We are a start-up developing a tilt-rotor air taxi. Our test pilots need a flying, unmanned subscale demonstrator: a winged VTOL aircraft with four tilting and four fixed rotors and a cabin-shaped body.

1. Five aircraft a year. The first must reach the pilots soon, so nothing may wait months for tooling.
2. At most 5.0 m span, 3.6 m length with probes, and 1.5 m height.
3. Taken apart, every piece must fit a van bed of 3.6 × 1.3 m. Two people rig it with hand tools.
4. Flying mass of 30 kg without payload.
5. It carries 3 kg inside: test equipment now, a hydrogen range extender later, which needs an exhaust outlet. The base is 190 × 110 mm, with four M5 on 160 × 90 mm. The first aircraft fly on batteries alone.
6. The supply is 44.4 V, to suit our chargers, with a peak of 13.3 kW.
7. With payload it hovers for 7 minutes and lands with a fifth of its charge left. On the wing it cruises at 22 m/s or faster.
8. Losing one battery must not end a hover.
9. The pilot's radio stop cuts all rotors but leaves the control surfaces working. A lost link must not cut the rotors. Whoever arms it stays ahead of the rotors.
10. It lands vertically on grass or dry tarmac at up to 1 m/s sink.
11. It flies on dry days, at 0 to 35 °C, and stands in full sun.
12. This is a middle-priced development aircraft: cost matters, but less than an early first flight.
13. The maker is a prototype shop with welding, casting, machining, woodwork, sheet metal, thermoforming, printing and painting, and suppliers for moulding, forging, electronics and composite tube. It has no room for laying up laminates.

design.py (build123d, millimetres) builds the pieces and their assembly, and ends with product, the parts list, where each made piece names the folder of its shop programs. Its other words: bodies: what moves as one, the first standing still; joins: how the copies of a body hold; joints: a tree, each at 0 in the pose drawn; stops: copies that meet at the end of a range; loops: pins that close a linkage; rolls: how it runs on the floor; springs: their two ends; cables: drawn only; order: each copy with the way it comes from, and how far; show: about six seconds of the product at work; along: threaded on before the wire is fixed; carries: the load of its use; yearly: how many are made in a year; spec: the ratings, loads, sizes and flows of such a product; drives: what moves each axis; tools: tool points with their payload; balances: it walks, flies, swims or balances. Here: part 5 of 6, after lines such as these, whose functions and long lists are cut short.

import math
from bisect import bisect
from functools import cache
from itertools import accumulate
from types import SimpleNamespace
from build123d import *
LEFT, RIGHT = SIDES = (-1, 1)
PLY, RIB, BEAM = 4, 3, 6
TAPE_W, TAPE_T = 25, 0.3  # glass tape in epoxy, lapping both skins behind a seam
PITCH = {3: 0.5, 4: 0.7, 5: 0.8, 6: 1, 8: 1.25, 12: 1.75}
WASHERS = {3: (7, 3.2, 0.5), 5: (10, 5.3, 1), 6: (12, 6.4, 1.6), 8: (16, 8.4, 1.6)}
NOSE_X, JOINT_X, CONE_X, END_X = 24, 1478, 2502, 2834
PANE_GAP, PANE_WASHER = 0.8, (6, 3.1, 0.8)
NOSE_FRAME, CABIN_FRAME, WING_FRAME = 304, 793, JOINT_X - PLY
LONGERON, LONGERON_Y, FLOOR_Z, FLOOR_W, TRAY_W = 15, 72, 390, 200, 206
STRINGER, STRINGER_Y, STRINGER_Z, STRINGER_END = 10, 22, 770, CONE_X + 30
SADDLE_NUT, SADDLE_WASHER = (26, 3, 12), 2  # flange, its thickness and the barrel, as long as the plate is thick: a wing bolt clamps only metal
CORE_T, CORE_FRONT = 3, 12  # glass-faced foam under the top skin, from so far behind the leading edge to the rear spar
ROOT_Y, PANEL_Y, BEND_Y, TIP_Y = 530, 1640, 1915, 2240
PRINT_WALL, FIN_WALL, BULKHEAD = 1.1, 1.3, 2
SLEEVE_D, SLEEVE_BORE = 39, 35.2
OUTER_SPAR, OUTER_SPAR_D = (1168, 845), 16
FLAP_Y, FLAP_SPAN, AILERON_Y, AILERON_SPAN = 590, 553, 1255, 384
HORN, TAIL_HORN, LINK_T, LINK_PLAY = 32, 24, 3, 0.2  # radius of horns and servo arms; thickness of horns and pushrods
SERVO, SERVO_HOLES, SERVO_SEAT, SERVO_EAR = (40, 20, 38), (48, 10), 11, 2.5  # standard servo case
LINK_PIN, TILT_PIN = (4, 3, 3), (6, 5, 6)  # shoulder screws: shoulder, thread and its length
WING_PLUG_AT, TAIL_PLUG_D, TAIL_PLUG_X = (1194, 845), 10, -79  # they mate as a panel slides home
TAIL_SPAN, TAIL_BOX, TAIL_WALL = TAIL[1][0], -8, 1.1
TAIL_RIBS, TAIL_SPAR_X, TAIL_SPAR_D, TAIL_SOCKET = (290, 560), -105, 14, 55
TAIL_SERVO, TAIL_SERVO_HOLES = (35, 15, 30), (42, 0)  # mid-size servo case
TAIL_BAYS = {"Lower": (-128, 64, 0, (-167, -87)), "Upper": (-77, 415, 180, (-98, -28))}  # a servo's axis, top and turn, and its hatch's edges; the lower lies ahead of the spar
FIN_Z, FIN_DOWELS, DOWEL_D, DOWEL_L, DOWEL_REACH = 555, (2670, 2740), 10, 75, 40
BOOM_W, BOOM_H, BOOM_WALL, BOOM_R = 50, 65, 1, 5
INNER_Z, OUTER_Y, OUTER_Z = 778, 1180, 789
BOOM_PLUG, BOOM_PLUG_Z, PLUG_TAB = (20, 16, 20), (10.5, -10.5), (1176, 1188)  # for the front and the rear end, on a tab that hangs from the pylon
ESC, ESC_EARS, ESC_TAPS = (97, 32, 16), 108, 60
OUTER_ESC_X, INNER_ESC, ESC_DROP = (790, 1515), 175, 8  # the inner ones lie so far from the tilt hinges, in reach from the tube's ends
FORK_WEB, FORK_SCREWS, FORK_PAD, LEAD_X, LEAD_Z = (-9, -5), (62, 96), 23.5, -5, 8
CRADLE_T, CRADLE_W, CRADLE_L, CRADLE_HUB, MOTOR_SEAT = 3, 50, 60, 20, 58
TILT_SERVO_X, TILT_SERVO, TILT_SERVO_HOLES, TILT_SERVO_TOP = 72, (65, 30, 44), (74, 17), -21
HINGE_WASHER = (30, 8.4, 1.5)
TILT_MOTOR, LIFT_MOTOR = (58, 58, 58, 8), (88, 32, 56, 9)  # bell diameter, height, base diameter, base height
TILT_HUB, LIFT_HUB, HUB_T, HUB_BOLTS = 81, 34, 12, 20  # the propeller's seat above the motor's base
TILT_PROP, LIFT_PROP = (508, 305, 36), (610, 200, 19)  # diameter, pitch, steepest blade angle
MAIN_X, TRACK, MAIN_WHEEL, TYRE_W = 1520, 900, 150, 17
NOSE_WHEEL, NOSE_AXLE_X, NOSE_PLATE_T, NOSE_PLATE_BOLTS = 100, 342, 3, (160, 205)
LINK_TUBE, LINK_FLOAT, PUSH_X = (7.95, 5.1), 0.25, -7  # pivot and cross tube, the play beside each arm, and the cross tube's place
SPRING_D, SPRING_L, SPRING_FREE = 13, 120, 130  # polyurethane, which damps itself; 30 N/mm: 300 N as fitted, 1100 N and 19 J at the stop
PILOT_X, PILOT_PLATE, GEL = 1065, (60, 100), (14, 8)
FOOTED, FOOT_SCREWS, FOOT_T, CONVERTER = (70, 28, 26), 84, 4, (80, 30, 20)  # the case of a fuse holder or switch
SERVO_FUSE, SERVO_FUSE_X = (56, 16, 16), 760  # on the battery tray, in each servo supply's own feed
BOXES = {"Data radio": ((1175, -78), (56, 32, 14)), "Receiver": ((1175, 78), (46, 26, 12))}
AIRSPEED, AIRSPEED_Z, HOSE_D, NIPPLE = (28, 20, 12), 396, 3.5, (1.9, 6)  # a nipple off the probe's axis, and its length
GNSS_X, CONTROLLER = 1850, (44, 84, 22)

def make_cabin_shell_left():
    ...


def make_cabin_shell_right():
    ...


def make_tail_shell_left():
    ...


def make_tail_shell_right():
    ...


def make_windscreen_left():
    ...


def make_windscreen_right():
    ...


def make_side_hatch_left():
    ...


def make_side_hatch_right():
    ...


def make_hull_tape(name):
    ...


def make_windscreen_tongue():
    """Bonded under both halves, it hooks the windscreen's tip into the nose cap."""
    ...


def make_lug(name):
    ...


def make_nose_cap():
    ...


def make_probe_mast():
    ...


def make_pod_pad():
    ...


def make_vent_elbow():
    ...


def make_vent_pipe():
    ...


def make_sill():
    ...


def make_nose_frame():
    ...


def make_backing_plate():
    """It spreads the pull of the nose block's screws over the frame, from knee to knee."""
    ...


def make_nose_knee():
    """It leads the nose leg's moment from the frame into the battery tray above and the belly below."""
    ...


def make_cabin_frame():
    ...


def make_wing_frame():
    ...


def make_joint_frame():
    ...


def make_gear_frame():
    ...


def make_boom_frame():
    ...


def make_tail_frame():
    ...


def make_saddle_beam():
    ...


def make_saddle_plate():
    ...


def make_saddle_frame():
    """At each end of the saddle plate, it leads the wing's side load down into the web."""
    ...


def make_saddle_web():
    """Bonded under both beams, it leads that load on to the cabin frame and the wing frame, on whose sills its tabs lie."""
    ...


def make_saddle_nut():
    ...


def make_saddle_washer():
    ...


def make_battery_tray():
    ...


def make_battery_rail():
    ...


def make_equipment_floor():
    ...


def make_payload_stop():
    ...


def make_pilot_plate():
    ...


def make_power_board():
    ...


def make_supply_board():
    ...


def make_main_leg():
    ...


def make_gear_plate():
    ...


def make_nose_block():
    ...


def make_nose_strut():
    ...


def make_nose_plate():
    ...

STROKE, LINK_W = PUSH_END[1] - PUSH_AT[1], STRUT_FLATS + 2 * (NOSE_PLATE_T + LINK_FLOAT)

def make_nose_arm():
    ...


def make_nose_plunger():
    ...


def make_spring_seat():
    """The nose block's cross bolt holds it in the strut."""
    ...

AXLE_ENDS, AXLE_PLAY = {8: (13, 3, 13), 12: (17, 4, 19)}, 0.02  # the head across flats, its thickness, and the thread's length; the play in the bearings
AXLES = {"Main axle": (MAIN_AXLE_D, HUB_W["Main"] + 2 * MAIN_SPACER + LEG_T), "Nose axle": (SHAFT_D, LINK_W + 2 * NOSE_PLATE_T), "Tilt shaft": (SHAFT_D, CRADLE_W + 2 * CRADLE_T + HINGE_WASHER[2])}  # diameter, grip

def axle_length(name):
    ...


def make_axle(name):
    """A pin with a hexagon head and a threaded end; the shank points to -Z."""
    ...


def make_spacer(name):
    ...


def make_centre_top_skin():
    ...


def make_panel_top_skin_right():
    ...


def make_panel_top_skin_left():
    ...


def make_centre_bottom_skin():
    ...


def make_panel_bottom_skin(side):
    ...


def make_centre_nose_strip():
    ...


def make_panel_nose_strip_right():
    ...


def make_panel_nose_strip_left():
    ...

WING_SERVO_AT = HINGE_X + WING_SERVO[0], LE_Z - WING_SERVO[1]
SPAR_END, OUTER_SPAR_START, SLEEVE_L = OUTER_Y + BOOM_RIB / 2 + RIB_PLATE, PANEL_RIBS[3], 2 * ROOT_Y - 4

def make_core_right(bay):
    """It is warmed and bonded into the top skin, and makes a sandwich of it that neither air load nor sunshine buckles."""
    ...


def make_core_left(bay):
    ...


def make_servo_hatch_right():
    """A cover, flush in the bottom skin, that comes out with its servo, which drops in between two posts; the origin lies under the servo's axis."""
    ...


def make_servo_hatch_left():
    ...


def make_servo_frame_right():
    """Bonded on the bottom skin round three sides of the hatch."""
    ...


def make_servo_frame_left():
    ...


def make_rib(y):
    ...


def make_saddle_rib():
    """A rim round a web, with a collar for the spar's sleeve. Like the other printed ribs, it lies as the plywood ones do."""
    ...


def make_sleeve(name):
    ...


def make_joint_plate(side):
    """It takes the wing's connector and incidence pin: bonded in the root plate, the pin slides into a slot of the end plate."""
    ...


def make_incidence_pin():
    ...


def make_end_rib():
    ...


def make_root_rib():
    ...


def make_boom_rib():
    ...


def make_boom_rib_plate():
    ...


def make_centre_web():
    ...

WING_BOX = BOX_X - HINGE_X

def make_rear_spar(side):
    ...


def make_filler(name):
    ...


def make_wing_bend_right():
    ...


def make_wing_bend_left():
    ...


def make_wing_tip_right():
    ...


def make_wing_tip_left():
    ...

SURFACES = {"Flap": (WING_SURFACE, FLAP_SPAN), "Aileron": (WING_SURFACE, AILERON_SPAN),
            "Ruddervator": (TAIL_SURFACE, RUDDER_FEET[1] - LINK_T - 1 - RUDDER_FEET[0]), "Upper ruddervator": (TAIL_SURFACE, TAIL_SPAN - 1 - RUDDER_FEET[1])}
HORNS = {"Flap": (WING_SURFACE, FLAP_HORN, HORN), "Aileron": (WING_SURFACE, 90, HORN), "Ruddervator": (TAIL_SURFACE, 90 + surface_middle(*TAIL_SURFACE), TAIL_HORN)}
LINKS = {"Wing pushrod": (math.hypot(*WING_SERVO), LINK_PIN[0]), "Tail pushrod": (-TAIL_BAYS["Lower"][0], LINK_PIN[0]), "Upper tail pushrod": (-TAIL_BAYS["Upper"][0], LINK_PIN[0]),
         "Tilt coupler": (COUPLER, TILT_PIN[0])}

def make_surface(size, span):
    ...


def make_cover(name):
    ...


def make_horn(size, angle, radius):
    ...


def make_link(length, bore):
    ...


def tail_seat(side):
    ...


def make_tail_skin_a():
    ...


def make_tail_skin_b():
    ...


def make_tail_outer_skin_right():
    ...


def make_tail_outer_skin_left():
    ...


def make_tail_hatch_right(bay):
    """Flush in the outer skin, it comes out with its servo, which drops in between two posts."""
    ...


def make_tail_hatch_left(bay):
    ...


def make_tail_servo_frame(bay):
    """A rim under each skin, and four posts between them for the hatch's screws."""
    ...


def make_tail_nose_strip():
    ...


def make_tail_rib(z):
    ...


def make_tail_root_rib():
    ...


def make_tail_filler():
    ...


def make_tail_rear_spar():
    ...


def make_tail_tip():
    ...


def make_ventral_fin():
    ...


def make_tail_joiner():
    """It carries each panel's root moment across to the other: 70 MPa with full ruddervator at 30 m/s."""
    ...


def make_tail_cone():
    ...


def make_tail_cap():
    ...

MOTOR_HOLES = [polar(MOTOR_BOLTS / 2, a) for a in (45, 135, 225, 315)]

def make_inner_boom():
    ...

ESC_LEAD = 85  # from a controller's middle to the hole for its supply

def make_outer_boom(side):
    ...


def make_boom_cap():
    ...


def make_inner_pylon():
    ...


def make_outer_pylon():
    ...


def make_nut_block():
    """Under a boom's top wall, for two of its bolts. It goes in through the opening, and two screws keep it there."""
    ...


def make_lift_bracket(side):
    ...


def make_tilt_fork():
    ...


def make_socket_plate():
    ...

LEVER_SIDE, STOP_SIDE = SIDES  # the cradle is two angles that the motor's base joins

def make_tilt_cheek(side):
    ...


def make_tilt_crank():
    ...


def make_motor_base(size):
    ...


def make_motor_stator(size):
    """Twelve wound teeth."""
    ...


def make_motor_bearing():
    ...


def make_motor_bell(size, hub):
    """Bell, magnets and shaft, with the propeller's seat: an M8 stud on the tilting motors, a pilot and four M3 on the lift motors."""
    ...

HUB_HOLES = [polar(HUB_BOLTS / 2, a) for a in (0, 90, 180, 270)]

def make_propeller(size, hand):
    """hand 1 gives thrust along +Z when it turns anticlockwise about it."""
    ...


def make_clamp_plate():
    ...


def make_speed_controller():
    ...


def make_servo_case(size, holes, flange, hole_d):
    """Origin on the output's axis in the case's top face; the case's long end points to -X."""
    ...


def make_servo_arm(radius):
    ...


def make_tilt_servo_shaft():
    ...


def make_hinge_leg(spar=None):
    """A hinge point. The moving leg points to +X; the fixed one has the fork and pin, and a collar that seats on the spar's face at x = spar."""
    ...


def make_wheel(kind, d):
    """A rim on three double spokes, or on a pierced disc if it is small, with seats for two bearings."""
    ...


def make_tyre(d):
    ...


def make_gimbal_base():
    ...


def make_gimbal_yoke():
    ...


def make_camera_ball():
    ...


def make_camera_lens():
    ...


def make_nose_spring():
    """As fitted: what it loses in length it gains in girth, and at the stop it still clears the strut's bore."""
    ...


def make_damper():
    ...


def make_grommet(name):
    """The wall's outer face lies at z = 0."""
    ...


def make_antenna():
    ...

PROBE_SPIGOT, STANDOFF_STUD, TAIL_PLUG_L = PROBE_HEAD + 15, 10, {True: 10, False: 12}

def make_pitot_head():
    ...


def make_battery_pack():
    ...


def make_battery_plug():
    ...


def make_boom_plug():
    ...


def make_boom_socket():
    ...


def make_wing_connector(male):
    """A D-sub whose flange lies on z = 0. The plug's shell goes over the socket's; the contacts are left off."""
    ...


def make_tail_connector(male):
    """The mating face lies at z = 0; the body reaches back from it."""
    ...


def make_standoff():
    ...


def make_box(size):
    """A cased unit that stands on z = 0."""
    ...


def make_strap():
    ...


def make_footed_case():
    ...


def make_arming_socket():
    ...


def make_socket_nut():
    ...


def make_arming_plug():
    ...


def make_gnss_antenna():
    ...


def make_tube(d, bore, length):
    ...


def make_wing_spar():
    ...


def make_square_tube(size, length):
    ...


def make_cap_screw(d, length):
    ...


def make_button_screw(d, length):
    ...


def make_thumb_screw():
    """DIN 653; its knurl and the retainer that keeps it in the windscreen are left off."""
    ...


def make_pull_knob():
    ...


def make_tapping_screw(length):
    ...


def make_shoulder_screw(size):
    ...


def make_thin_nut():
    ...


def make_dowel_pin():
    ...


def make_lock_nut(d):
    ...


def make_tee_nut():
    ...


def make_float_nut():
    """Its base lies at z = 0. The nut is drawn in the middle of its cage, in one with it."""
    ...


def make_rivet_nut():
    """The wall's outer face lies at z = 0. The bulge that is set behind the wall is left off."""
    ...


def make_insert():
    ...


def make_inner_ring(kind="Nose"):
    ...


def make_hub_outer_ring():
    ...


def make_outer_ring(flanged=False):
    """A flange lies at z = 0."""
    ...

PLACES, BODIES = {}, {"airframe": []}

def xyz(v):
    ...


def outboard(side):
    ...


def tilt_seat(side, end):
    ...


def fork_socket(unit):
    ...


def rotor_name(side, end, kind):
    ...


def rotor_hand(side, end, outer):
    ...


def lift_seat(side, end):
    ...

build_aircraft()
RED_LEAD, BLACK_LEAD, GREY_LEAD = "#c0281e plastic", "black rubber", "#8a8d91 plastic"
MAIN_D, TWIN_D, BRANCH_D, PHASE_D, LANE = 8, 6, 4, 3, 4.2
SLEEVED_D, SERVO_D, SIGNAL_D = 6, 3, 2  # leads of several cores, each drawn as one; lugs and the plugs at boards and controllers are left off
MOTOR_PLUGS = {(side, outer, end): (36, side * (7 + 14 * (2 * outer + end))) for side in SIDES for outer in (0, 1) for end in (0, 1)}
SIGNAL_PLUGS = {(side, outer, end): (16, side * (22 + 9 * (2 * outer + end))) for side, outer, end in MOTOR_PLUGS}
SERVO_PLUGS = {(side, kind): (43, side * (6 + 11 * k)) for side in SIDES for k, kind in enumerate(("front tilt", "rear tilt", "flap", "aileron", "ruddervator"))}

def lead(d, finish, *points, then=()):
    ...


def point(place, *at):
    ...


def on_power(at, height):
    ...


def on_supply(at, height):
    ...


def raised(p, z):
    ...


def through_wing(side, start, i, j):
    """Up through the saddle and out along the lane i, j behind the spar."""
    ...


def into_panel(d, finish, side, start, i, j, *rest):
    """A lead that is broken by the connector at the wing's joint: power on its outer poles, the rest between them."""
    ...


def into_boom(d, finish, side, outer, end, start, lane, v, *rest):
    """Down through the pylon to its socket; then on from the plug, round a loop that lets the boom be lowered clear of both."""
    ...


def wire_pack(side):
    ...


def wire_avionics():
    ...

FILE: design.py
def wire_booms(side, end):
    way, unit = (-1, 1)[end], tilt_seat(side, end)
    near, far, level = INNER_ESC - ESC[0] / 2, INNER_ESC + ESC[0] / 2, way * (BOOM_H / 2 - 8)  # the inner controller's ends and terminals, in the tilt unit's axes
    for outer in (0, 1):
        feeds = [(BRANCH_D, colour, on_power(MOTOR_PLUGS[side, outer, end], 16) - (s * 3.6, 0, 0), (2 * end + (s > 0), 0), s * 4) for s, colour in zip(SIDES, (RED_LEAD, BLACK_LEAD))]
        for d, colour, start, lane, v in feeds + [(SIGNAL_D, GREY_LEAD, on_supply(SIGNAL_PLUGS[side, outer, end], 10), (3 * end, 1), 0)]:
            if outer:
                y, z, hole = side * OUTER_Y, OUTER_Z - ESC_DROP + v, OUTER_ESC_X[end] - way * ESC_LEAD
                out = side * (OUTER_Y + BOOM_W / 2 + 10)
                rest = [(hole - way * 60, y, z), (hole, y, z), (hole, out, z), (OUTER_ESC_X[end] - way * ESC[0] / 2, out, z)]
            else:
                rest = [point(unit, *at) for at in ((far + 90, -way * 5, 14 + v), (near - 15, -way * 5, 14 + v), (near - 15, level, 9 + v), (near, level, 9 + v))]
            into_boom(d, colour, side, outer, end, start, lane, v, *rest)

    def on_plug(u, v, w=0):
        return point(fork_socket(unit), v, w, u)

    # The leads to the fork's plug are folded back, so that it comes out of the boom with the unit.
    back, fold = BOOM_PLUG[2], far + 70
    slack = [point(unit, *at) for at in ((far + 90, -way * 22, -16), (far, -way * 22, -16), (far, 0, -16), (fold, 0, -16), (fold, -way * 20, -3))]
    into_boom(SERVO_D, GREY_LEAD, side, 0, end, on_supply(SERVO_PLUGS[side, ("front tilt", "rear tilt")[end]], 12), (1 + end, 1), side * 8, *slack, on_plug(back + 25, -7), on_plug(back, -7))
    lead(SERVO_D, GREY_LEAD, on_plug(-back, -7, 4), on_plug(-back - 7, -7, 4), *[point(unit, TILT_SERVO_X + TILT_SERVO[1] / 2 + u, 0, 14) for u in (7, 0)])

    # The phases leave the fork over the hinge and curl round the motor's seat, so their length hardly changes as it tilts.
    gap, edge = (TILT_SERVO[1] / 2 + FORK_PAD) / 2, TILT_MOTOR[2] / 2
    curl = [((edge + 8, MOTOR_SEAT - 14), (1, 0)), ((edge + 18, MOTOR_SEAT - 4), (0, 1)), ((edge + 8, MOTOR_SEAT + 6), (-1, 0)), ((edge, MOTOR_SEAT + 6), (-1, 0))]
    for k in (-1, 0, 1):
        apart = k * 1.2 * PHASE_D
        z = LEAD_Z + apart
        lead(PHASE_D, BLACK_LEAD, *[point(unit, *at, apart) for at in ((far, level), (fold, level), (fold, 0))], on_plug(back + 30, 3 + apart), on_plug(back, 3 + apart))
        on_cradle = [[rotor_name(side, end, "tilt"), xyz(point(unit, *at, z)), xyz(point(unit, *heading, 0) - unit.position)] for at, heading in curl]
        inside = [point(unit, *at, z) for at in ((TILT_SERVO_X + 18, gap), (LEAD_X, gap), (LEAD_X, BOOM_H / 2 + 1))]
        lead(PHASE_D, BLACK_LEAD, on_plug(-back, 3 + apart, 4), on_plug(-back - 6, 3 + apart, 4), *inside, then=on_cradle)

    x, y, motor = OUTER_ESC_X[end] + way * ESC[0] / 2, side * OUTER_Y, point(lift_seat(side, end), 0, 0, 5)
    out, under, rise = side * (BOOM_W / 2 + 10), OUTER_Z - BOOM_H / 2 - 12, motor.X - way * 50
    toward = Vector(rise - motor.X, -out, 0).normalized()
    lead(SLEEVED_D, BLACK_LEAD, (x, y + out, OUTER_Z - ESC_DROP), (x + way * 28, y + out, OUTER_Z - ESC_DROP), (x + way * 38, y + out, under), (rise, y - out, under),
         (rise, y - out, motor.Z), motor + toward * (LIFT_MOTOR[2] / 2))


def wire_surfaces(side):
    for i, kind, y in ((2, "flap", FLAP_Y), (1, "aileron", AILERON_Y)):
        start = on_supply(SERVO_PLUGS[side, kind], 12)
        _, x, z = through_wing(side, start, i, 3)
        case, past = Vector(WING_SERVO_AT[0] - 20, side * (y + 1 + SERVO[2]), WING_SERVO_AT[1] + 3), outboard(side) * 14
        into_panel(SERVO_D, GREY_LEAD, side, start, i, 3, (x, (case + past).Y, z), (OUTER_SPAR[0] + 3, (case + past).Y, OUTER_SPAR[1] + 14), case + past, case)
    start, x = on_supply(SERVO_PLUGS[side, "ruddervator"], 12), TAIL_PLUG_X
    in_cone = [(x, 0, -50), (x, 0, -TAIL_PLUG_L[True])]
    lead(SERVO_D, GREY_LEAD, start, raised(start, 660), (1400, side * 52, 690), (2300, side * 6, 710), (2520, side * 6, 720), (2655, side * 6, 745), *[point(tail_seat(side), *p) for p in in_cone])
    (axis, low, *_), (_, high, *_), flank = *TAIL_BAYS.values(), -side * (TAIL_SPAR_D / 2 + 2)
    lower = [(x, 0, low - 26), (x - 16, flank, low - 26), (TAIL_SPAR_X - 5, flank, low - 26), (axis + TAIL_SERVO[1] / 2, flank / 2, low - 26)]
    upper = [(x, 0, high - 110), (x + 40, 0, high - 90), (x, 0, high - 60), (x, 0, high - TAIL_SERVO[2])]
    for rest in (lower, upper):  # both servos share the plug and its signal
        lead(SERVO_D, GREY_LEAD, *[point(tail_seat(side), *p) for p in [(x, 0, TAIL_PLUG_L[False]), *rest]])


wire_avionics()
for hand_side in SIDES:
    wire_pack(hand_side)
    wire_booms(hand_side, 0)
    wire_booms(hand_side, 1)
    wire_surfaces(hand_side)


WHITE, BLACK, PAINTED, YELLOW = "white plastic", "#1b1c1f plastic", "white paint", "#dcb437 paint"
ANODISED, BARE, PLYWOOD = "black anodised", "aluminium", "plywood"
TILT_OUTRUNNER, LIFT_OUTRUNNER = "brushless outrunner motor 58 x 58, 44 V 1600 W, 160 rpm/V", "brushless outrunner motor 88 x 32, 44 V 1600 W, 130 rpm/V"
TILT_ACTUATOR, SURFACE_SERVO = "steel-geared servo 65 x 30, 8 V 10 N m, magnetic sensor", "servo 40 x 20 with arm, 8 V 3 N m"
TAIL_ACTUATOR = "servo 35 x 15 with arm, 8 V 1.5 N m"
WING_HINGE, TAIL_HINGE = (f"hinge point 4.5 x 56, with a collar {-spar} from its pin" for spar in (WING_BOX, TAIL_BOX))
FLANGED, GIMBAL = "flanged ball bearing F688-2RS", "two-axis camera gimbal with brushless servo motors and slip ring, 12-60 V 8 W"


def made(name, material, finish, **more):
    return {"folder": name.lower().replace(" ", "_"), "material": material, "finish": finish, **more}


def unit(name, grams, finish, material, **more):
    return {"bought": name, "grams": grams, "finish": finish, "material": material, **more}


def glass_tape(length):
    return unit(f"woven glass tape {TAPE_W} x {TAPE_T}, laid in epoxy", round(length * TAPE_W * TAPE_T * 0.0016, 1), "#d8dcc8 plastic", "glass fibre")


def foam_core(square_metres):
    return unit(f"PMI foam sheet {CORE_T} mm, 52 kg/m3, with 50 g/m2 glass cloth on its inner face, laid in epoxy", round(square_metres * 320), WHITE, "glass fibre")

def carbon(name, grams):
    return unit(name, grams, "#202124 plastic", "carbon fibre")


def thread(d, start, end, male=False, pitch=None):
    return {"male": male, "d": d, "pitch": pitch or PITCH[d], "from": xyz(start), "to": xyz(end)}


def axle_thread(name):
    d, tip = AXLES[name][0], -axle_length(name)
    return thread(d, (0, 0, tip), (0, 0, tip + AXLE_ENDS[d][2]), True)


def each(kind, value):
    return {rotor_name(side, end, kind): value for side in SIDES for end in (0, 1)}


def rotors(tilting, lifting):
    """Degrees turned, each rotor in the direction that lifts."""
    turns = {rotor_name(side, end, "rotor"): tilting * rotor_hand(side, end, 0) * (-1) ** end for side in SIDES for end in (0, 1)}
    return turns | {rotor_name(side, end, "lift rotor"): lifting * rotor_hand(side, end, 1) for side in SIDES for end in (0, 1)}


def both(kind, left, right):
    return {f"left {kind}": left, f"right {kind}": right}


def rudders(left, right):
    return both("ruddervator", left, right) | both("upper ruddervator", left, right)


if __name__ == "__main__":
    assembly = Compound(children=[
        *[p * make_nose_frame() for p in PLACES["Nose frame"]],  # Nose frame
        *[p * make_cabin_frame() for p in PLACES["Cabin frame"]],  # Cabin frame
        *[p * make_wing_frame() for p in PLACES["Wing frame"]],  # Wing frame
        *[p * make_joint_frame() for p in PLACES["Joint frame"]],  # Joint frame
        *[p * make_gear_frame() for p in PLACES["Gear frame"]],  # Gear frame
        *[p * make_boom_frame() for p in PLACES["Boom frame"]],  # Boom frame
        *[p * make_tail_frame() for p in PLACES["Tail frame"]],  # Tail frame
        *[p * make_saddle_beam() for p in PLACES["Saddle beam"]],  # Saddle beam
        *[p * make_saddle_plate() for p in PLACES["Saddle plate"]],  # Saddle plate
        *[p * make_saddle_frame() for p in PLACES["Saddle frame"]],  # Saddle frame
        *[p * make_saddle_web() for p in PLACES["Saddle web"]],  # Saddle web
        *[p * make_battery_tray() for p in PLACES["Battery tray"]],  # Battery tray
        *[p * make_battery_rail() for p in PLACES["Battery rail"]],  # Battery rail
        *[p * make_nose_knee() for p in PLACES["Nose knee"]],  # Nose knee
        *[p * make_sill() for p in PLACES["Sill"]],  # Sill
        *[p * make_equipment_floor() for p in PLACES["Equipment floor"]],  # Equipment floor
        *[p * make_payload_stop() for p in PLACES["Payload stop"]],  # Payload stop
        *[p * make_pilot_plate() for p in PLACES["Controller plate"]],  # Controller plate
        *[p * make_cabin_shell_left() for p in PLACES["Cabin shell left"]],  # Cabin shell left
        *[p * make_tail_shell_left() for p in PLACES["Tail shell left"]],  # Tail shell left
        *[p * make_windscreen_left() for p in PLACES["Windscreen left"]],  # Windscreen left
        *[p * make_side_hatch_left() for p in PLACES["Side hatch left"]],  # Side hatch left
        *[p * make_cabin_shell_right() for p in PLACES["Cabin shell right"]],  # Cabin shell right
        *[p * make_tail_shell_right() for p in PLACES["Tail shell right"]],  # Tail shell right
        *[p * make_windscreen_right() for p in PLACES["Windscreen right"]],  # Windscreen right
        *[p * make_side_hatch_right() for p in PLACES["Side hatch right"]],  # Side hatch right
        *[p * make_lug("Chin lug") for p in PLACES["Chin lug"]],  # Chin lug
        *[p * make_lug("Hatch lug") for p in PLACES["Hatch lug"]],  # Hatch lug
        *[p * make_nose_cap() for p in PLACES["Nose cap"]],  # Nose cap
        *[p * make_windscreen_tongue() for p in PLACES["Windscreen tongue"]],  # Windscreen tongue
        *[p * make_pod_pad() for p in PLACES["Camera pad"]],  # Camera pad
        *[p * make_vent_elbow() for p in PLACES["Vent elbow"]],  # Vent elbow
        *[p * make_probe_mast() for p in PLACES["Probe mast"]],  # Probe mast
        *[p * make_vent_pipe() for p in PLACES["Vent pipe"]],  # Vent pipe
        *[p * make_power_board() for p in PLACES["Power board"]],  # Power board
        *[p * make_supply_board() for p in PLACES["Supply board"]],  # Supply board
        *[p * make_gear_plate() for p in PLACES["Gear plate"]],  # Gear plate
        *[p * make_main_leg() for p in PLACES["Main leg"]],  # Main leg
        *[p * make_nose_block() for p in PLACES["Nose block"]],  # Nose block
        *[p * make_nose_strut() for p in PLACES["Nose strut"]],  # Nose strut
        *[p * make_nose_plate() for p in PLACES["Nose plate"]],  # Nose plate
        *[p * make_nose_arm() for p in PLACES["Nose arm"]],  # Nose arm
        *[p * make_tube(*LINK_TUBE, LINK_W) for p in PLACES["Link tube"]],  # Link tube
        *[p * make_nose_plunger() for p in PLACES["Nose plunger"]],  # Nose plunger
        *[p * make_nose_spring() for p in PLACES["Nose spring"]],  # Nose spring
        *[p * make_spring_seat() for p in PLACES["Spring seat"]],  # Spring seat
        *[p * make_backing_plate() for p in PLACES["Backing plate"]],  # Backing plate
        *[p * make_axle("Main axle") for p in PLACES["Main axle"]],  # Main axle
        *[p * make_axle("Nose axle") for p in PLACES["Nose axle"]],  # Nose axle
        *[p * make_axle("Tilt shaft") for p in PLACES["Tilt shaft"]],  # Tilt shaft
        *[p * make_spacer("Bearing shim") for p in PLACES["Bearing shim"]],  # Bearing shim
        *[p * make_spacer("Wheel tube") for p in PLACES["Wheel tube"]],  # Wheel tube
        *[p * make_spacer("Hub tube") for p in PLACES["Hub tube"]],  # Hub tube
        *[p * make_spacer("Wheel spacer") for p in PLACES["Wheel spacer"]],  # Wheel spacer
        *[p * make_spacer("Nose spacer") for p in PLACES["Nose spacer"]],  # Nose spacer
        *[p * make_spacer("Tilt tube") for p in PLACES["Tilt tube"]],  # Tilt tube
        *[p * make_sleeve("Saddle sleeve") for p in PLACES["Saddle sleeve"]],  # Saddle sleeve
        *[p * make_saddle_nut() for p in PLACES["Saddle nut"]],  # Saddle nut
        *[p * make_saddle_washer() for p in PLACES["Saddle washer"]],  # Saddle washer
        *[p * make_sleeve("Inner sleeve") for p in PLACES["Inner sleeve"]],  # Inner sleeve
        *[p * make_sleeve("Outer sleeve") for p in PLACES["Outer sleeve"]],  # Outer sleeve
        *[p * make_spacer("Half sleeve") for p in PLACES["Half sleeve"]],  # Half sleeve
        *[p * make_incidence_pin() for p in PLACES["Incidence pin"]],  # Incidence pin
        *[p * make_centre_top_skin() for p in PLACES["Centre top skin"]],  # Centre top skin
        *[p * make_centre_bottom_skin() for p in PLACES["Centre bottom skin"]],  # Centre bottom skin
        *[p * make_centre_web() for p in PLACES["Centre web"]],  # Centre web
        *[p * make_centre_nose_strip() for p in PLACES["Centre nose strip"]],  # Centre nose strip
        *[p * make_rib(220) for p in PLACES["Wing rib 220"]],  # Wing rib 220
        *[p * make_rib(295) for p in PLACES["Wing rib 295"]],  # Wing rib 295
        *[p * make_rib(370) for p in PLACES["Wing rib 370"]],  # Wing rib 370
        *[p * make_rib(665) for p in PLACES["Wing rib 665"]],  # Wing rib 665
        *[p * make_rib(770) for p in PLACES["Wing rib 770"]],  # Wing rib 770
        *[p * make_rib(875) for p in PLACES["Wing rib 875"]],  # Wing rib 875
        *[p * make_rib(960) for p in PLACES["Wing rib 960"]],  # Wing rib 960
        *[p * make_rib(1060) for p in PLACES["Wing rib 1060"]],  # Wing rib 1060
        *[p * make_rib(1440) for p in PLACES["Wing rib 1440"]],  # Wing rib 1440
        *[p * make_saddle_rib() for p in PLACES["Saddle rib"]],  # Saddle rib
        *[p * make_end_rib() for p in PLACES["End rib"]],  # End rib
        *[p * make_root_rib() for p in PLACES["Root rib"]],  # Root rib
        *[p * make_boom_rib() for p in PLACES["Boom rib"]],  # Boom rib
        *[p * make_joint_plate(-1) for p in PLACES["End rib plate"]],  # End rib plate
        *[p * make_joint_plate(1) for p in PLACES["Root rib plate"]],  # Root rib plate
        *[p * make_boom_rib_plate() for p in PLACES["Boom rib plate"]],  # Boom rib plate
        *[p * make_panel_top_skin_left() for p in PLACES["Panel top skin left"]],  # Panel top skin left
        *[p * make_panel_bottom_skin(LEFT) for p in PLACES["Panel bottom skin left"]],  # Panel bottom skin left
        *[p * make_panel_nose_strip_left() for p in PLACES["Panel nose strip left"]],  # Panel nose strip left
        *[p * make_rear_spar(LEFT) for p in PLACES["Rear spar left"]],  # Rear spar left
        *[p * make_wing_bend_left() for p in PLACES["Wing bend left"]],  # Wing bend left
        *[p * make_wing_tip_left() for p in PLACES["Wing tip left"]],  # Wing tip left
        *[p * make_panel_top_skin_right() for p in PLACES["Panel top skin right"]],  # Panel top skin right
        *[p * make_panel_bottom_skin(RIGHT) for p in PLACES["Panel bottom skin right"]],  # Panel bottom skin right
        *[p * make_panel_nose_strip_right() for p in PLACES["Panel nose strip right"]],  # Panel nose strip right
        *[p * make_rear_spar(RIGHT) for p in PLACES["Rear spar right"]],  # Rear spar right
        *[p * make_wing_bend_right() for p in PLACES["Wing bend right"]],  # Wing bend right
        *[p * make_wing_tip_right() for p in PLACES["Wing tip right"]],  # Wing tip right
        *[p * make_servo_hatch_left() for p in PLACES["Servo hatch left"]],  # Servo hatch left
        *[p * make_servo_frame_left() for p in PLACES["Servo frame left"]],  # Servo frame left
        *[p * make_servo_hatch_right() for p in PLACES["Servo hatch right"]],  # Servo hatch right
        *[p * make_servo_frame_right() for p in PLACES["Servo frame right"]],  # Servo frame right
        *[p * make_filler("Root filler") for p in PLACES["Root filler"]],  # Root filler
        *[p * make_filler("Boom filler") for p in PLACES["Boom filler"]],  # Boom filler
        *[p * make_surface(*SURFACES["Flap"]) for p in PLACES["Flap"]],  # Flap
        *[p * make_cover("Flap") for p in PLACES["Flap cover"]],  # Flap cover
        *[p * make_horn(*HORNS["Flap"]) for p in PLACES["Flap horn"]],  # Flap horn
        *[p * make_surface(*SURFACES["Aileron"]) for p in PLACES["Aileron"]],  # Aileron
        *[p * make_cover("Aileron") for p in PLACES["Aileron cover"]],  # Aileron cover
        *[p * make_horn(*HORNS["Aileron"]) for p in PLACES["Aileron horn"]],  # Aileron horn
        *[p * make_surface(*SURFACES["Ruddervator"]) for p in PLACES["Ruddervator"]],  # Ruddervator
        *[p * make_cover("Ruddervator") for p in PLACES["Ruddervator cover"]],  # Ruddervator cover
        *[p * make_surface(*SURFACES["Upper ruddervator"]) for p in PLACES["Upper ruddervator"]],  # Upper ruddervator
        *[p * make_cover("Upper ruddervator") for p in PLACES["Upper ruddervator cover"]],  # Upper ruddervator cover
        *[p * make_horn(*HORNS["Ruddervator"]) for p in PLACES["Ruddervator horn"]],  # Ruddervator horn
        *[p * make_link(*LINKS["Wing pushrod"]) for p in PLACES["Wing pushrod"]],  # Wing pushrod
        *[p * make_link(*LINKS["Tail pushrod"]) for p in PLACES["Tail pushrod"]],  # Tail pushrod
        *[p * make_link(*LINKS["Upper tail pushrod"]) for p in PLACES["Upper tail pushrod"]],  # Upper tail pushrod
        *[p * make_link(*LINKS["Tilt coupler"]) for p in PLACES["Tilt coupler"]],  # Tilt coupler
        *[p * make_tail_skin_a() for p in PLACES["Tail skin A"]],  # Tail skin A
        *[p * make_tail_skin_b() for p in PLACES["Tail skin B"]],  # Tail skin B
        *[p * make_tail_outer_skin_left() for p in PLACES["Tail outer skin left"]],  # Tail outer skin left
        *[p * make_tail_outer_skin_right() for p in PLACES["Tail outer skin right"]],  # Tail outer skin right
        *[p * make_tail_nose_strip() for p in PLACES["Tail nose strip"]],  # Tail nose strip
        *[p * make_tail_rib(290) for p in PLACES["Tail rib 290"]],  # Tail rib 290
        *[p * make_tail_rib(560) for p in PLACES["Tail rib 560"]],  # Tail rib 560
        *[p * make_tail_root_rib() for p in PLACES["Tail root rib"]],  # Tail root rib
        *[p * make_tail_servo_frame("Lower") for p in PLACES["Lower servo frame"]],  # Lower servo frame
        *[p * make_tail_hatch_left("Lower") for p in PLACES["Lower tail hatch left"]],  # Lower tail hatch left
        *[p * make_tail_hatch_right("Lower") for p in PLACES["Lower tail hatch right"]],  # Lower tail hatch right
        *[p * make_tail_servo_frame("Upper") for p in PLACES["Upper servo frame"]],  # Upper servo frame
        *[p * make_tail_hatch_left("Upper") for p in PLACES["Upper tail hatch left"]],  # Upper tail hatch left
        *[p * make_tail_hatch_right("Upper") for p in PLACES["Upper tail hatch right"]],  # Upper tail hatch right
        *[p * make_tail_rear_spar() for p in PLACES["Tail rear spar"]],  # Tail rear spar
        *[p * make_tail_filler() for p in PLACES["Tail filler"]],  # Tail filler
        *[p * make_tail_tip() for p in PLACES["Tail tip"]],  # Tail tip
        *[p * make_tail_cone() for p in PLACES["Tail cone"]],  # Tail cone
        *[p * make_tail_joiner() for p in PLACES["Tail joiner"]],  # Tail joiner
        *[p * make_tail_cap() for p in PLACES["Tail cap"]],  # Tail cap
        *[p * make_ventral_fin() for p in PLACES["Ventral fin"]],  # Ventral fin
        *[p * make_inner_boom() for p in PLACES["Inner boom"]],  # Inner boom
        *[p * make_outer_boom(LEFT) for p in PLACES["Outer boom left"]],  # Outer boom left
        *[p * make_lift_bracket(LEFT) for p in PLACES["Lift bracket left"]],  # Lift bracket left
        *[p * make_outer_boom(RIGHT) for p in PLACES["Outer boom right"]],  # Outer boom right
        *[p * make_lift_bracket(RIGHT) for p in PLACES["Lift bracket right"]],  # Lift bracket right
        *[p * make_boom_cap() for p in PLACES["Boom cap"]],  # Boom cap
        *[p * make_inner_pylon() for p in PLACES["Inner pylon"]],  # Inner pylon
        *[p * make_outer_pylon() for p in PLACES["Outer pylon"]],  # Outer pylon
        *[p * make_nut_block() for p in PLACES["Nut block"]],  # Nut block
        *[p * make_tilt_fork() for p in PLACES["Tilt fork"]],  # Tilt fork
        *[p * make_tilt_cheek(LEVER_SIDE) for p in PLACES["Lever cheek"]],  # Lever cheek
        *[p * make_tilt_cheek(STOP_SIDE) for p in PLACES["Stop cheek"]],  # Stop cheek
        *[p * make_tilt_crank() for p in PLACES["Tilt crank"]],  # Tilt crank
        *[p * make_socket_plate() for p in PLACES["Socket plate"]],  # Socket plate
        *[p * make_square_tube(LONGERON, JOINT_X - NOSE_FRAME) for p in PLACES["Longeron"]],  # Longeron
        *[p * make_square_tube(STRINGER, STRINGER_END - JOINT_X - 1) for p in PLACES["Stringer"]],  # Stringer
        *[p * make_tube(SLEEVE_D, SLEEVE_BORE, SLEEVE_L) for p in PLACES["Spar sleeve"]],  # Spar sleeve
        *[p * make_wing_spar() for p in PLACES["Wing spar"]],  # Wing spar
        *[p * make_tube(OUTER_SPAR_D, OUTER_SPAR_D - 3, PANEL_Y + BULKHEAD - OUTER_SPAR_START) for p in PLACES["Outer spar"]],  # Outer spar
        *[p * make_tube(TAIL_SPAR_D, TAIL_SPAR_D - 2, TAIL_SOCKET + TAIL_RIBS[-1] + RIB) for p in PLACES["Tail spar"]],  # Tail spar
        *[p * make_tube(DOWEL_D, DOWEL_D - 2, DOWEL_L) for p in PLACES["Fin dowel"]],  # Fin dowel
        *[p * make_hull_tape("Windscreen tape") for p in PLACES["Windscreen tape"]],  # Windscreen tape
        *[p * make_hull_tape("Cabin crown tape") for p in PLACES["Cabin crown tape"]],  # Cabin crown tape
        *[p * make_hull_tape("Cabin keel tape") for p in PLACES["Cabin keel tape"]],  # Cabin keel tape
        *[p * make_hull_tape("Tail crown tape") for p in PLACES["Tail crown tape"]],  # Tail crown tape
        *[p * make_hull_tape("Tail keel tape") for p in PLACES["Tail keel tape"]],  # Tail keel tape
        *[p * make_core_left("Centre") for p in PLACES["Centre core left"]],  # Centre core left
        *[p * make_core_right("Centre") for p in PLACES["Centre core right"]],  # Centre core right
        *[p * make_core_left("Inner") for p in PLACES["Inner core left"]],  # Inner core left
        *[p * make_core_right("Inner") for p in PLACES["Inner core right"]],  # Inner core right
        *[p * make_core_left("Outer") for p in PLACES["Outer core left"]],  # Outer core left
        *[p * make_core_right("Outer") for p in PLACES["Outer core right"]],  # Outer core right
        *[p * make_motor_base(TILT_MOTOR) for p in PLACES["Tilt motor base"]],  # Tilt motor base
        *[p * make_motor_stator(TILT_MOTOR) for p in PLACES["Tilt motor stator"]],  # Tilt motor stator
        *[p * make_motor_bearing() for p in PLACES["Tilt motor bearing"]],  # Tilt motor bearing
        *[p * make_motor_bell(TILT_MOTOR, TILT_HUB) for p in PLACES["Tilt motor bell"]],  # Tilt motor bell
        *[p * make_propeller(TILT_PROP, 1) for p in PLACES["Tilt propeller CCW"]],  # Tilt propeller CCW
        *[p * make_propeller(TILT_PROP, -1) for p in PLACES["Tilt propeller CW"]],  # Tilt propeller CW
        *[p * make_motor_base(LIFT_MOTOR) for p in PLACES["Lift motor base"]],  # Lift motor base
        *[p * make_motor_stator(LIFT_MOTOR) for p in PLACES["Lift motor stator"]],  # Lift motor stator
        *[p * make_motor_bearing() for p in PLACES["Lift motor bearing"]],  # Lift motor bearing
        *[p * make_motor_bell(LIFT_MOTOR, LIFT_HUB) for p in PLACES["Lift motor bell"]],  # Lift motor bell
        *[p * make_propeller(LIFT_PROP, 1) for p in PLACES["Lift propeller CCW"]],  # Lift propeller CCW
        *[p * make_propeller(LIFT_PROP, -1) for p in PLACES["Lift propeller CW"]],  # Lift propeller CW
        *[p * make_clamp_plate() for p in PLACES["Clamp plate"]],  # Clamp plate
        *[p * make_speed_controller() for p in PLACES["Speed controller"]],  # Speed controller
        *[p * make_servo_case(TILT_SERVO, TILT_SERVO_HOLES, FORK_WEB[0] - TILT_SERVO_TOP, 3.4) for p in PLACES["Tilt servo case"]],  # Tilt servo case
        *[p * make_tilt_servo_shaft() for p in PLACES["Tilt servo shaft"]],  # Tilt servo shaft
        *[p * make_servo_case(SERVO, SERVO_HOLES, SERVO_SEAT, 3.2) for p in PLACES["Servo case"]],  # Servo case
        *[p * make_servo_arm(HORN) for p in PLACES["Servo arm"]],  # Servo arm
        *[p * make_servo_case(TAIL_SERVO, TAIL_SERVO_HOLES, SERVO_SEAT, 3.2) for p in PLACES["Tail servo case"]],  # Tail servo case
        *[p * make_servo_arm(TAIL_HORN) for p in PLACES["Tail servo arm"]],  # Tail servo arm
        *[p * make_hinge_leg(WING_BOX) for p in PLACES["Hinge fork"]],  # Hinge fork
        *[p * make_hinge_leg() for p in PLACES["Hinge leg"]],  # Hinge leg
        *[p * make_hinge_leg(TAIL_BOX) for p in PLACES["Tail hinge fork"]],  # Tail hinge fork
        *[p * make_hinge_leg() for p in PLACES["Tail hinge leg"]],  # Tail hinge leg
        *[p * make_wheel("Main", MAIN_WHEEL) for p in PLACES["Main wheel"]],  # Main wheel
        *[p * make_tyre(MAIN_WHEEL) for p in PLACES["Main tyre"]],  # Main tyre
        *[p * make_wheel("Nose", NOSE_WHEEL) for p in PLACES["Nose wheel"]],  # Nose wheel
        *[p * make_tyre(NOSE_WHEEL) for p in PLACES["Nose tyre"]],  # Nose tyre
        *[p * make_hub_outer_ring() for p in PLACES["Hub bearing outer ring"]],  # Hub bearing outer ring
        *[p * make_inner_ring("Main") for p in PLACES["Hub bearing inner ring"]],  # Hub bearing inner ring
        *[p * make_outer_ring() for p in PLACES["Wheel bearing outer ring"]],  # Wheel bearing outer ring
        *[p * make_inner_ring() for p in PLACES["Wheel bearing inner ring"]],  # Wheel bearing inner ring
        *[p * make_outer_ring(True) for p in PLACES["Tilt bearing outer ring"]],  # Tilt bearing outer ring
        *[p * make_inner_ring() for p in PLACES["Tilt bearing inner ring"]],  # Tilt bearing inner ring
        *[p * make_gimbal_base() for p in PLACES["Gimbal base"]],  # Gimbal base
        *[p * make_gimbal_yoke() for p in PLACES["Gimbal yoke"]],  # Gimbal yoke
        *[p * make_camera_ball() for p in PLACES["Camera ball"]],  # Camera ball
        *[p * make_camera_lens() for p in PLACES["Camera lens"]],  # Camera lens
        *[p * make_damper() for p in PLACES["Damper"]],  # Damper
        *[p * make_antenna() for p in PLACES["Radio antenna"]],  # Radio antenna
        *[p * make_pitot_head() for p in PLACES["Pitot head"]],  # Pitot head
        *[p * make_gnss_antenna() for p in PLACES["Satellite antenna"]],  # Satellite antenna
        *[p * make_box(CONTROLLER) for p in PLACES["Flight controller"]],  # Flight controller
        *[p * make_box(CONVERTER) for p in PLACES["Servo supply"]],  # Servo supply
        *[p * make_box(BOXES["Data radio"][1]) for p in PLACES["Data radio"]],  # Data radio
        *[p * make_box(BOXES["Receiver"][1]) for p in PLACES["Receiver"]],  # Receiver
        *[p * make_box(AIRSPEED) for p in PLACES["Airspeed sensor"]],  # Airspeed sensor
        *[p * make_battery_plug() for p in PLACES["Battery plug"]],  # Battery plug
        *[p * make_wing_connector(True) for p in PLACES["Wing plug"]],  # Wing plug
        *[p * make_tail_connector(True) for p in PLACES["Tail plug"]],  # Tail plug
        *[p * make_wing_connector(False) for p in PLACES["Wing socket"]],  # Wing socket
        *[p * make_tail_connector(False) for p in PLACES["Tail socket"]],  # Tail socket
        *[p * make_boom_plug() for p in PLACES["Boom plug"]],  # Boom plug
        *[p * make_boom_socket() for p in PLACES["Boom socket"]],  # Boom socket
        *[p * make_boom_plug() for p in PLACES["Fork plug"]],  # Fork plug
        *[p * make_boom_socket() for p in PLACES["Fork socket"]],  # Fork socket
        *[p * make_battery_pack() for p in PLACES["Battery pack"]],  # Battery pack
        *[p * make_strap() for p in PLACES["Battery strap"]],  # Battery strap
        *[p * make_footed_case() for p in PLACES["Fuse holder"]],  # Fuse holder
        *[p * make_box(SERVO_FUSE) for p in PLACES["Servo fuse"]],  # Servo fuse
        *[p * make_footed_case() for p in PLACES["Battery switch"]],  # Battery switch
        *[p * make_arming_socket() for p in PLACES["Arming socket"]],  # Arming socket
        *[p * make_socket_nut() for p in PLACES["Socket nut"]],  # Socket nut
        *[p * make_arming_plug() for p in PLACES["Arming plug"]],  # Arming plug
        *[p * make_tube(GEL[0], 4, GEL[1]) for p in PLACES["Gel pad"]],  # Gel pad
        *[p * make_tube(*PANE_WASHER) for p in PLACES["Rubber washer"]],  # Rubber washer
        *[p * make_grommet("Boom grommet") for p in PLACES["Boom grommet"]],  # Boom grommet
        *[p * make_grommet("Fork grommet") for p in PLACES["Fork grommet"]],  # Fork grommet
        *[p * make_standoff() for p in PLACES["Board standoff"]],  # Board standoff
        *[p * make_shoulder_screw(LINK_PIN) for p in PLACES["Shoulder screw"]],  # Shoulder screw
        *[p * make_shoulder_screw(TILT_PIN) for p in PLACES["Coupler pin"]],  # Coupler pin
        *[p * make_thumb_screw() for p in PLACES["Thumb screw"]],  # Thumb screw
        *[p * make_pull_knob() for p in PLACES["Pull knob"]],  # Pull knob
        *[p * make_thin_nut() for p in PLACES["Thin nut M5"]],  # Thin nut M5
        *[p * make_dowel_pin() for p in PLACES["Dowel pin"]],  # Dowel pin
        *[p * make_tee_nut() for p in PLACES["Tee nut M5"]],  # Tee nut M5
        *[p * make_tube(*HINGE_WASHER) for p in PLACES["Hinge washer"]],  # Hinge washer
        *[p * make_insert() for p in PLACES["Insert M3"]],  # Insert M3
        *[p * make_rivet_nut() for p in PLACES["Rivet nut M3"]],  # Rivet nut M3
        *[p * make_float_nut() for p in PLACES["Floating nut M3"]],  # Floating nut M3
        *[p * make_cap_screw(3, 8) for p in PLACES["Cap screw M3x8"]],  # Cap screw M3x8
        *[p * make_cap_screw(3, 10) for p in PLACES["Cap screw M3x10"]],  # Cap screw M3x10
        *[p * make_cap_screw(3, 16) for p in PLACES["Cap screw M3x16"]],  # Cap screw M3x16
        *[p * make_cap_screw(4, 10) for p in PLACES["Cap screw M4x10"]],  # Cap screw M4x10
        *[p * make_cap_screw(4, 12) for p in PLACES["Cap screw M4x12"]],  # Cap screw M4x12
        *[p * make_cap_screw(4, 35) for p in PLACES["Cap screw M4x35"]],  # Cap screw M4x35
        *[p * make_cap_screw(5, 16) for p in PLACES["Cap screw M5x16"]],  # Cap screw M5x16
        *[p * make_cap_screw(5, 35) for p in PLACES["Cap screw M5x35"]],  # Cap screw M5x35
        *[p * make_cap_screw(5, 40) for p in PLACES["Cap screw M5x40"]],  # Cap screw M5x40
        *[p * make_cap_screw(5, 45) for p in PLACES["Cap screw M5x45"]],  # Cap screw M5x45
        *[p * make_cap_screw(6, 55) for p in PLACES["Cap screw M6x55"]],  # Cap screw M6x55
        *[p * make_button_screw(3, 6) for p in PLACES["Button screw M3x6"]],  # Button screw M3x6
        *[p * make_button_screw(3, 10) for p in PLACES["Button screw M3x10"]],  # Button screw M3x10
        *[p * make_button_screw(3, 20) for p in PLACES["Button screw M3x20"]],  # Button screw M3x20
        *[p * make_button_screw(4, 8) for p in PLACES["Button screw M4x8"]],  # Button screw M4x8
        *[p * make_button_screw(5, 8) for p in PLACES["Button screw M5x8"]],  # Button screw M5x8
        *[p * make_tapping_screw(9.5) for p in PLACES["Tapping screw 2.9x9.5"]],  # Tapping screw 2.9x9.5
        *[p * make_tapping_screw(13) for p in PLACES["Tapping screw 2.9x13"]],  # Tapping screw 2.9x13
        *[p * make_lock_nut(3) for p in PLACES["Lock nut M3"]],  # Lock nut M3
        *[p * make_lock_nut(4) for p in PLACES["Lock nut M4"]],  # Lock nut M4
        *[p * make_lock_nut(5) for p in PLACES["Lock nut M5"]],  # Lock nut M5
        *[p * make_lock_nut(8) for p in PLACES["Lock nut M8"]],  # Lock nut M8
        *[p * make_lock_nut(12) for p in PLACES["Lock nut M12"]],  # Lock nut M12
        *[p * make_tube(*WASHERS[3]) for p in PLACES["Washer M3"]],  # Washer M3
        *[p * make_tube(*WASHERS[5]) for p in PLACES["Washer M5"]],  # Washer M5
        *[p * make_tube(*WASHERS[6]) for p in PLACES["Washer M6"]],  # Washer M6
        *[p * make_tube(*WASHERS[8]) for p in PLACES["Washer M8"]],  # Washer M8
    ])

product = {
    "name": "Tilt-rotor VTOL demonstrator",
    "yearly": 5,
    "pieces": {
        "Nose frame": made("Nose frame", "plywood", PLYWOOD),
        "Cabin frame": made("Cabin frame", "plywood", PLYWOOD),
        "Wing frame": made("Wing frame", "plywood", PLYWOOD),
        "Joint frame": made("Joint frame", "plywood", PLYWOOD),
        "Gear frame": made("Gear frame", "plywood", PLYWOOD),
        "Boom frame": made("Boom frame", "plywood", PLYWOOD),
        "Tail frame": made("Tail frame", "plywood", PLYWOOD),
        "Saddle beam": made("Saddle beam", "plywood", PLYWOOD),
        "Saddle plate": made("Saddle plate", "plywood", PLYWOOD),
        "Saddle frame": made("Saddle frame", "plywood", PLYWOOD),
        "Saddle web": made("Saddle web", "plywood", PLYWOOD),
        "Battery tray": made("Battery tray", "plywood", PLYWOOD),
        "Battery rail": made("Battery rail", "plywood", PLYWOOD),
        "Nose knee": made("Nose knee", "plywood", PLYWOOD),
        "Sill": made("Sill", "plywood", PLYWOOD),
        "Equipment floor": made("Equipment floor", "plywood", PLYWOOD),
        "Payload stop": made("Payload stop", "plywood", PLYWOOD),
        "Controller plate": made("Controller plate", "plywood", PLYWOOD),
        "Cabin shell left": made("Cabin shell left", "ABS", WHITE),
        "Tail shell left": made("Tail shell left", "ABS", WHITE),
        "Windscreen left": made("Windscreen left", "ABS", WHITE),
        "Side hatch left": made("Side hatch left", "ABS", BLACK),
        "Cabin shell right": made("Cabin shell right", "ABS", WHITE),
        "Tail shell right": made("Tail shell right", "ABS", WHITE),
        "Windscreen right": made("Windscreen right", "ABS", WHITE),
        "Side hatch right": made("Side hatch right", "ABS", BLACK),
        "Chin lug": made("Chin lug", "PA12", WHITE),
        "Hatch lug": made("Hatch lug", "PA12", WHITE),
        "Nose cap": made("Nose cap", "PA12", WHITE),
        "Windscreen tongue": made("Windscreen tongue", "PA12", BLACK),
        "Camera pad": made("Camera pad", "PA12", BLACK),
        "Vent elbow": made("Vent elbow", "PA12", BLACK),
        "Probe mast": made("Probe mast", "aluminium 6061-T6", BARE),
        "Vent pipe": made("Vent pipe", "aluminium 6061-T6", BARE),
        "Power board": made("Power board", "FR4", "green plastic"),
        "Supply board": made("Supply board", "FR4", "green plastic"),
        "Gear plate": made("Gear plate", "aluminium 7075-T6", BARE),
        "Main leg": made("Main leg", "aluminium 7075-T6", ANODISED),
        "Nose block": made("Nose block", "aluminium 6061-T6", BARE),
        "Nose strut": made("Nose strut", "aluminium 6061-T6", ANODISED),
        "Nose plate": made("Nose plate", "aluminium 7075-T6", ANODISED),
        "Nose arm": made("Nose arm", "aluminium 7075-T6", ANODISED),
        "Link tube": made("Link tube", "phosphor bronze", "bronze"),
        "Nose plunger": made("Nose plunger", "acetal (POM)", BLACK),
        "Nose spring": unit(f"polyurethane compression spring {SPRING_D} x {SPRING_FREE}, 90 Shore A, 30 N/mm", 21, "#c0281e plastic", "rubber"),
        "Spring seat": made("Spring seat", "acetal (POM)", BLACK),
        "Backing plate": made("Backing plate", "aluminium 7075-T6", BARE),
        "Main axle": made("Main axle", "aluminium 7075-T6", ANODISED, threads=[axle_thread("Main axle")]),
        "Nose axle": made("Nose axle", "aluminium 7075-T6", ANODISED, threads=[axle_thread("Nose axle")]),
        "Tilt shaft": made("Tilt shaft", "aluminium 7075-T6", ANODISED, threads=[axle_thread("Tilt shaft")]),
        "Bearing shim": made("Bearing shim", "aluminium 6061-T6", BARE),
        "Wheel tube": made("Wheel tube", "aluminium 6061-T6", BARE),
        "Hub tube": made("Hub tube", "aluminium 6061-T6", BARE),

        "Wheel spacer": made("Wheel spacer", "aluminium 6061-T6", BARE),
        "Nose spacer": made("Nose spacer", "aluminium 6061-T6", BARE),
        "Tilt tube": made("Tilt tube", "aluminium 6061-T6", BARE),
        "Saddle sleeve": made("Saddle sleeve", "aluminium 6061-T6", BARE),
        "Saddle nut": made("Saddle nut", "aluminium 7075-T6", BARE, threads=[thread(6, (0, 0, BEAM), (0, 0, -SADDLE_NUT[1]))]),
        "Saddle washer": made("Saddle washer", "aluminium 7075-T6", BARE),
        "Inner sleeve": made("Inner sleeve", "aluminium 6061-T6", BARE),
        "Outer sleeve": made("Outer sleeve", "aluminium 6061-T6", BARE),
        "Half sleeve": made("Half sleeve", "aluminium 6061-T6", BARE),
        "Incidence pin": made("Incidence pin", "stainless steel 303", "stainless steel"),
        "Centre top skin": made("Centre top skin", "ABS", WHITE),
        "Centre bottom skin": made("Centre bottom skin", "plywood", PAINTED),
        "Centre web": made("Centre web", "plywood", PLYWOOD),
        "Centre nose strip": made("Centre nose strip", "ABS", WHITE),
        "Wing rib 220": made("Wing rib 220", "plywood", PLYWOOD),
        "Wing rib 295": made("Wing rib 295", "plywood", PLYWOOD),
        "Wing rib 370": made("Wing rib 370", "plywood", PLYWOOD),
        "Wing rib 665": made("Wing rib 665", "plywood", PLYWOOD),
        "Wing rib 770": made("Wing rib 770", "plywood", PLYWOOD),
        "Wing rib 875": made("Wing rib 875", "plywood", PLYWOOD),
        "Wing rib 960": made("Wing rib 960", "plywood", PLYWOOD),
        "Wing rib 1060": made("Wing rib 1060", "plywood", PLYWOOD),
        "Wing rib 1440": made("Wing rib 1440", "plywood", PLYWOOD),
        "Saddle rib": made("Saddle rib", "PA12", WHITE),
        "End rib": made("End rib", "PA12", WHITE),
        "Root rib": made("Root rib", "PA12", WHITE),
        "Boom rib": made("Boom rib", "PA12", WHITE),
        "End rib plate": made("End rib plate", "aluminium 7075-T6", BARE),
        "Root rib plate": made("Root rib plate", "aluminium 7075-T6", BARE),
        "Boom rib plate": made("Boom rib plate", "aluminium 7075-T6", BARE),
        "Panel top skin left": made("Panel top skin left", "ABS", WHITE),
        "Panel bottom skin left": made("Panel bottom skin left", "plywood", PAINTED),
        "Panel nose strip left": made("Panel nose strip left", "ABS", WHITE),
        "Rear spar left": made("Rear spar left", "cedar", PAINTED),
        "Wing bend left": made("Wing bend left", "resin", PAINTED),
        "Wing tip left": made("Wing tip left", "resin", YELLOW),
        "Panel top skin right": made("Panel top skin right", "ABS", WHITE),
        "Panel bottom skin right": made("Panel bottom skin right", "plywood", PAINTED),
        "Panel nose strip right": made("Panel nose strip right", "ABS", WHITE),
        "Rear spar right": made("Rear spar right", "cedar", PAINTED),
        "Wing bend right": made("Wing bend right", "resin", PAINTED),
        "Wing tip right": made("Wing tip right", "resin", YELLOW),
        "Servo hatch left": made("Servo hatch left", "PA12", WHITE),
        "Servo frame left": made("Servo frame left", "PA12", WHITE),
        "Servo hatch right": made("Servo hatch right", "PA12", WHITE),
        "Servo frame right": made("Servo frame right", "PA12", WHITE),
        "Root filler": made("Root filler", "cedar", PAINTED),
        "Boom filler": made("Boom filler", "cedar", PAINTED),
        "Flap": made("Flap", "cedar", PAINTED),
        "Flap cover": made("Flap cover", "plywood", PAINTED),
        "Flap horn": made("Flap horn", "aluminium 5052-H32", BARE),
        "Aileron": made("Aileron", "cedar", PAINTED),
        "Aileron cover": made("Aileron cover", "plywood", PAINTED),
        "Aileron horn": made("Aileron horn", "aluminium 5052-H32", BARE),
        "Ruddervator": made("Ruddervator", "cedar", PAINTED),
        "Ruddervator cover": made("Ruddervator cover", "plywood", PAINTED),
        "Upper ruddervator": made("Upper ruddervator", "cedar", PAINTED),
        "Upper ruddervator cover": made("Upper ruddervator cover", "plywood", PAINTED),
        "Ruddervator horn": made("Ruddervator horn", "aluminium 5052-H32", ANODISED),
        "Wing pushrod": made("Wing pushrod", "aluminium 7075-T6", ANODISED),
        "Tail pushrod": made("Tail pushrod", "aluminium 7075-T6", ANODISED),
        "Upper tail pushrod": made("Upper tail pushrod", "aluminium 7075-T6", ANODISED),
        "Tilt coupler": made("Tilt coupler", "aluminium 7075-T6", ANODISED),
        "Tail skin A": made("Tail skin A", "ABS", WHITE),
        "Tail skin B": made("Tail skin B", "ABS", WHITE),
        "Tail outer skin left": made("Tail outer skin left", "ABS", WHITE),
        "Tail outer skin right": made("Tail outer skin right", "ABS", WHITE),
        "Tail nose strip": made("Tail nose strip", "ABS", WHITE),
        "Tail rib 290": made("Tail rib 290", "plywood", PLYWOOD),
        "Tail rib 560": made("Tail rib 560", "plywood", PLYWOOD),
        "Tail root rib": made("Tail root rib", "PA12", WHITE),
        "Lower servo frame": made("Lower servo frame", "PA12", WHITE),
        "Lower tail hatch left": made("Lower tail hatch left", "PA12", WHITE),
        "Lower tail hatch right": made("Lower tail hatch right", "PA12", WHITE),
        "Upper servo frame": made("Upper servo frame", "PA12", WHITE),
        "Upper tail hatch left": made("Upper tail hatch left", "PA12", WHITE),
        "Upper tail hatch right": made("Upper tail hatch right", "PA12", WHITE),
        "Tail rear spar": made("Tail rear spar", "cedar", PAINTED),
        "Tail filler": made("Tail filler", "cedar", PAINTED),
        "Tail tip": made("Tail tip", "resin", YELLOW),
        "Tail cone": made("Tail cone", "resin", PAINTED),
        "Tail joiner": made("Tail joiner", "aluminium 6061-T6", BARE),
        "Tail cap": made("Tail cap", "resin", PAINTED),
        "Ventral fin": made("Ventral fin", "resin", PAINTED),
        "Inner boom": made("Inner boom", "aluminium 6061-T6", PAINTED),
        "Outer boom left": made("Outer boom left", "aluminium 6061-T6", PAINTED),
        "Lift bracket left": made("Lift bracket left", "aluminium 5052-H32", ANODISED),
        "Outer boom right": made("Outer boom right", "aluminium 6061-T6", PAINTED),
        "Lift bracket right": made("Lift bracket right", "aluminium 5052-H32", ANODISED),
        "Boom cap": made("Boom cap", "PA12", WHITE),
        "Inner pylon": made("Inner pylon", "PA12", WHITE),
        "Outer pylon": made("Outer pylon", "PA12", WHITE),
        "Nut block": made("Nut block", "aluminium 7075-T6", BARE),
        "Tilt fork": made("Tilt fork", "aluminium 6061-T6", ANODISED),
        "Lever cheek": made("Lever cheek", "aluminium 5052-H32", ANODISED),
        "Stop cheek": made("Stop cheek", "aluminium 5052-H32", ANODISED),
        "Tilt crank": made("Tilt crank", "aluminium 7075-T6", ANODISED),
        "Socket plate": made("Socket plate", "aluminium 5052-H32", BARE),
        "Longeron": carbon("square carbon tube 15 x 13", 102),
        "Stringer": carbon("square carbon tube 10 x 8", 59),
        "Spar sleeve": carbon("telescoping carbon tube 39 x 35.2, half its plies at 45 degrees", 363),
        "Wing spar": carbon("ground carbon tube 35 h9 x 32, half its plies at 45 degrees, one end chamfered", 226),
        "Outer spar": carbon("carbon tube 16 x 13", 72),
        "Tail spar": carbon("carbon tube 14 x 12", 40),
        "Fin dowel": carbon("carbon tube 10 x 8", 3),
        "Windscreen tape": glass_tape(770),
        "Cabin crown tape": glass_tape(205),
        "Cabin keel tape": glass_tape(1175),
        "Tail crown tape": glass_tape(820),
        "Tail keel tape": glass_tape(980),
        "Centre core left": foam_core(0.108),
        "Centre core right": foam_core(0.108),
        "Inner core left": foam_core(0.139),
        "Inner core right": foam_core(0.139),
        "Outer core left": foam_core(0.076),
        "Outer core right": foam_core(0.076),
        "Tilt motor base": unit(TILT_OUTRUNNER, 55, ANODISED, "aluminium", threads=[thread(4, (*p, 0), (*p, TILT_MOTOR[3])) for p in MOTOR_HOLES]),
        "Tilt motor stator": unit(TILT_OUTRUNNER, 215, "copper", "steel"),
        "Tilt motor bearing": unit(TILT_OUTRUNNER, 4, "steel", "steel"),
        "Tilt motor bell": unit(TILT_OUTRUNNER, 135, ANODISED, "steel", threads=[thread(8, (0, 0, TILT_HUB + 38), (0, 0, TILT_HUB + HUB_T), True)]),
        "Tilt propeller CCW": carbon("carbon propeller 20 x 12 in CCW", 58),
        "Tilt propeller CW": carbon("carbon propeller 20 x 12 in CW", 58),
        "Lift motor base": unit(LIFT_OUTRUNNER, 40, ANODISED, "aluminium", threads=[thread(4, (*p, 0), (*p, LIFT_MOTOR[3])) for p in MOTOR_HOLES]),
        "Lift motor stator": unit(LIFT_OUTRUNNER, 170, "copper", "steel"),
        "Lift motor bearing": unit(LIFT_OUTRUNNER, 4, "steel", "steel"),
        "Lift motor bell": unit(LIFT_OUTRUNNER, 95, ANODISED, "steel", threads=[thread(3, (*p, LIFT_HUB), (*p, LIFT_HUB - 7)) for p in HUB_HOLES]),
        "Lift propeller CCW": carbon("carbon propeller 24 x 7.9 in CCW", 75),
        "Lift propeller CW": carbon("carbon propeller 24 x 7.9 in CW", 75),
        "Clamp plate": unit("propeller clamp plate 28, four holes on 20", 3, ANODISED, "aluminium"),
        "Speed controller": unit("brushless speed controller 12S 60 A", 75, ANODISED, "aluminium", threads=[thread(3, (s * ESC_TAPS / 2, 0, 0), (s * ESC_TAPS / 2, 0, 7)) for s in SIDES]),
        "Tilt servo case": unit(TILT_ACTUATOR, 180, ANODISED, "aluminium"),
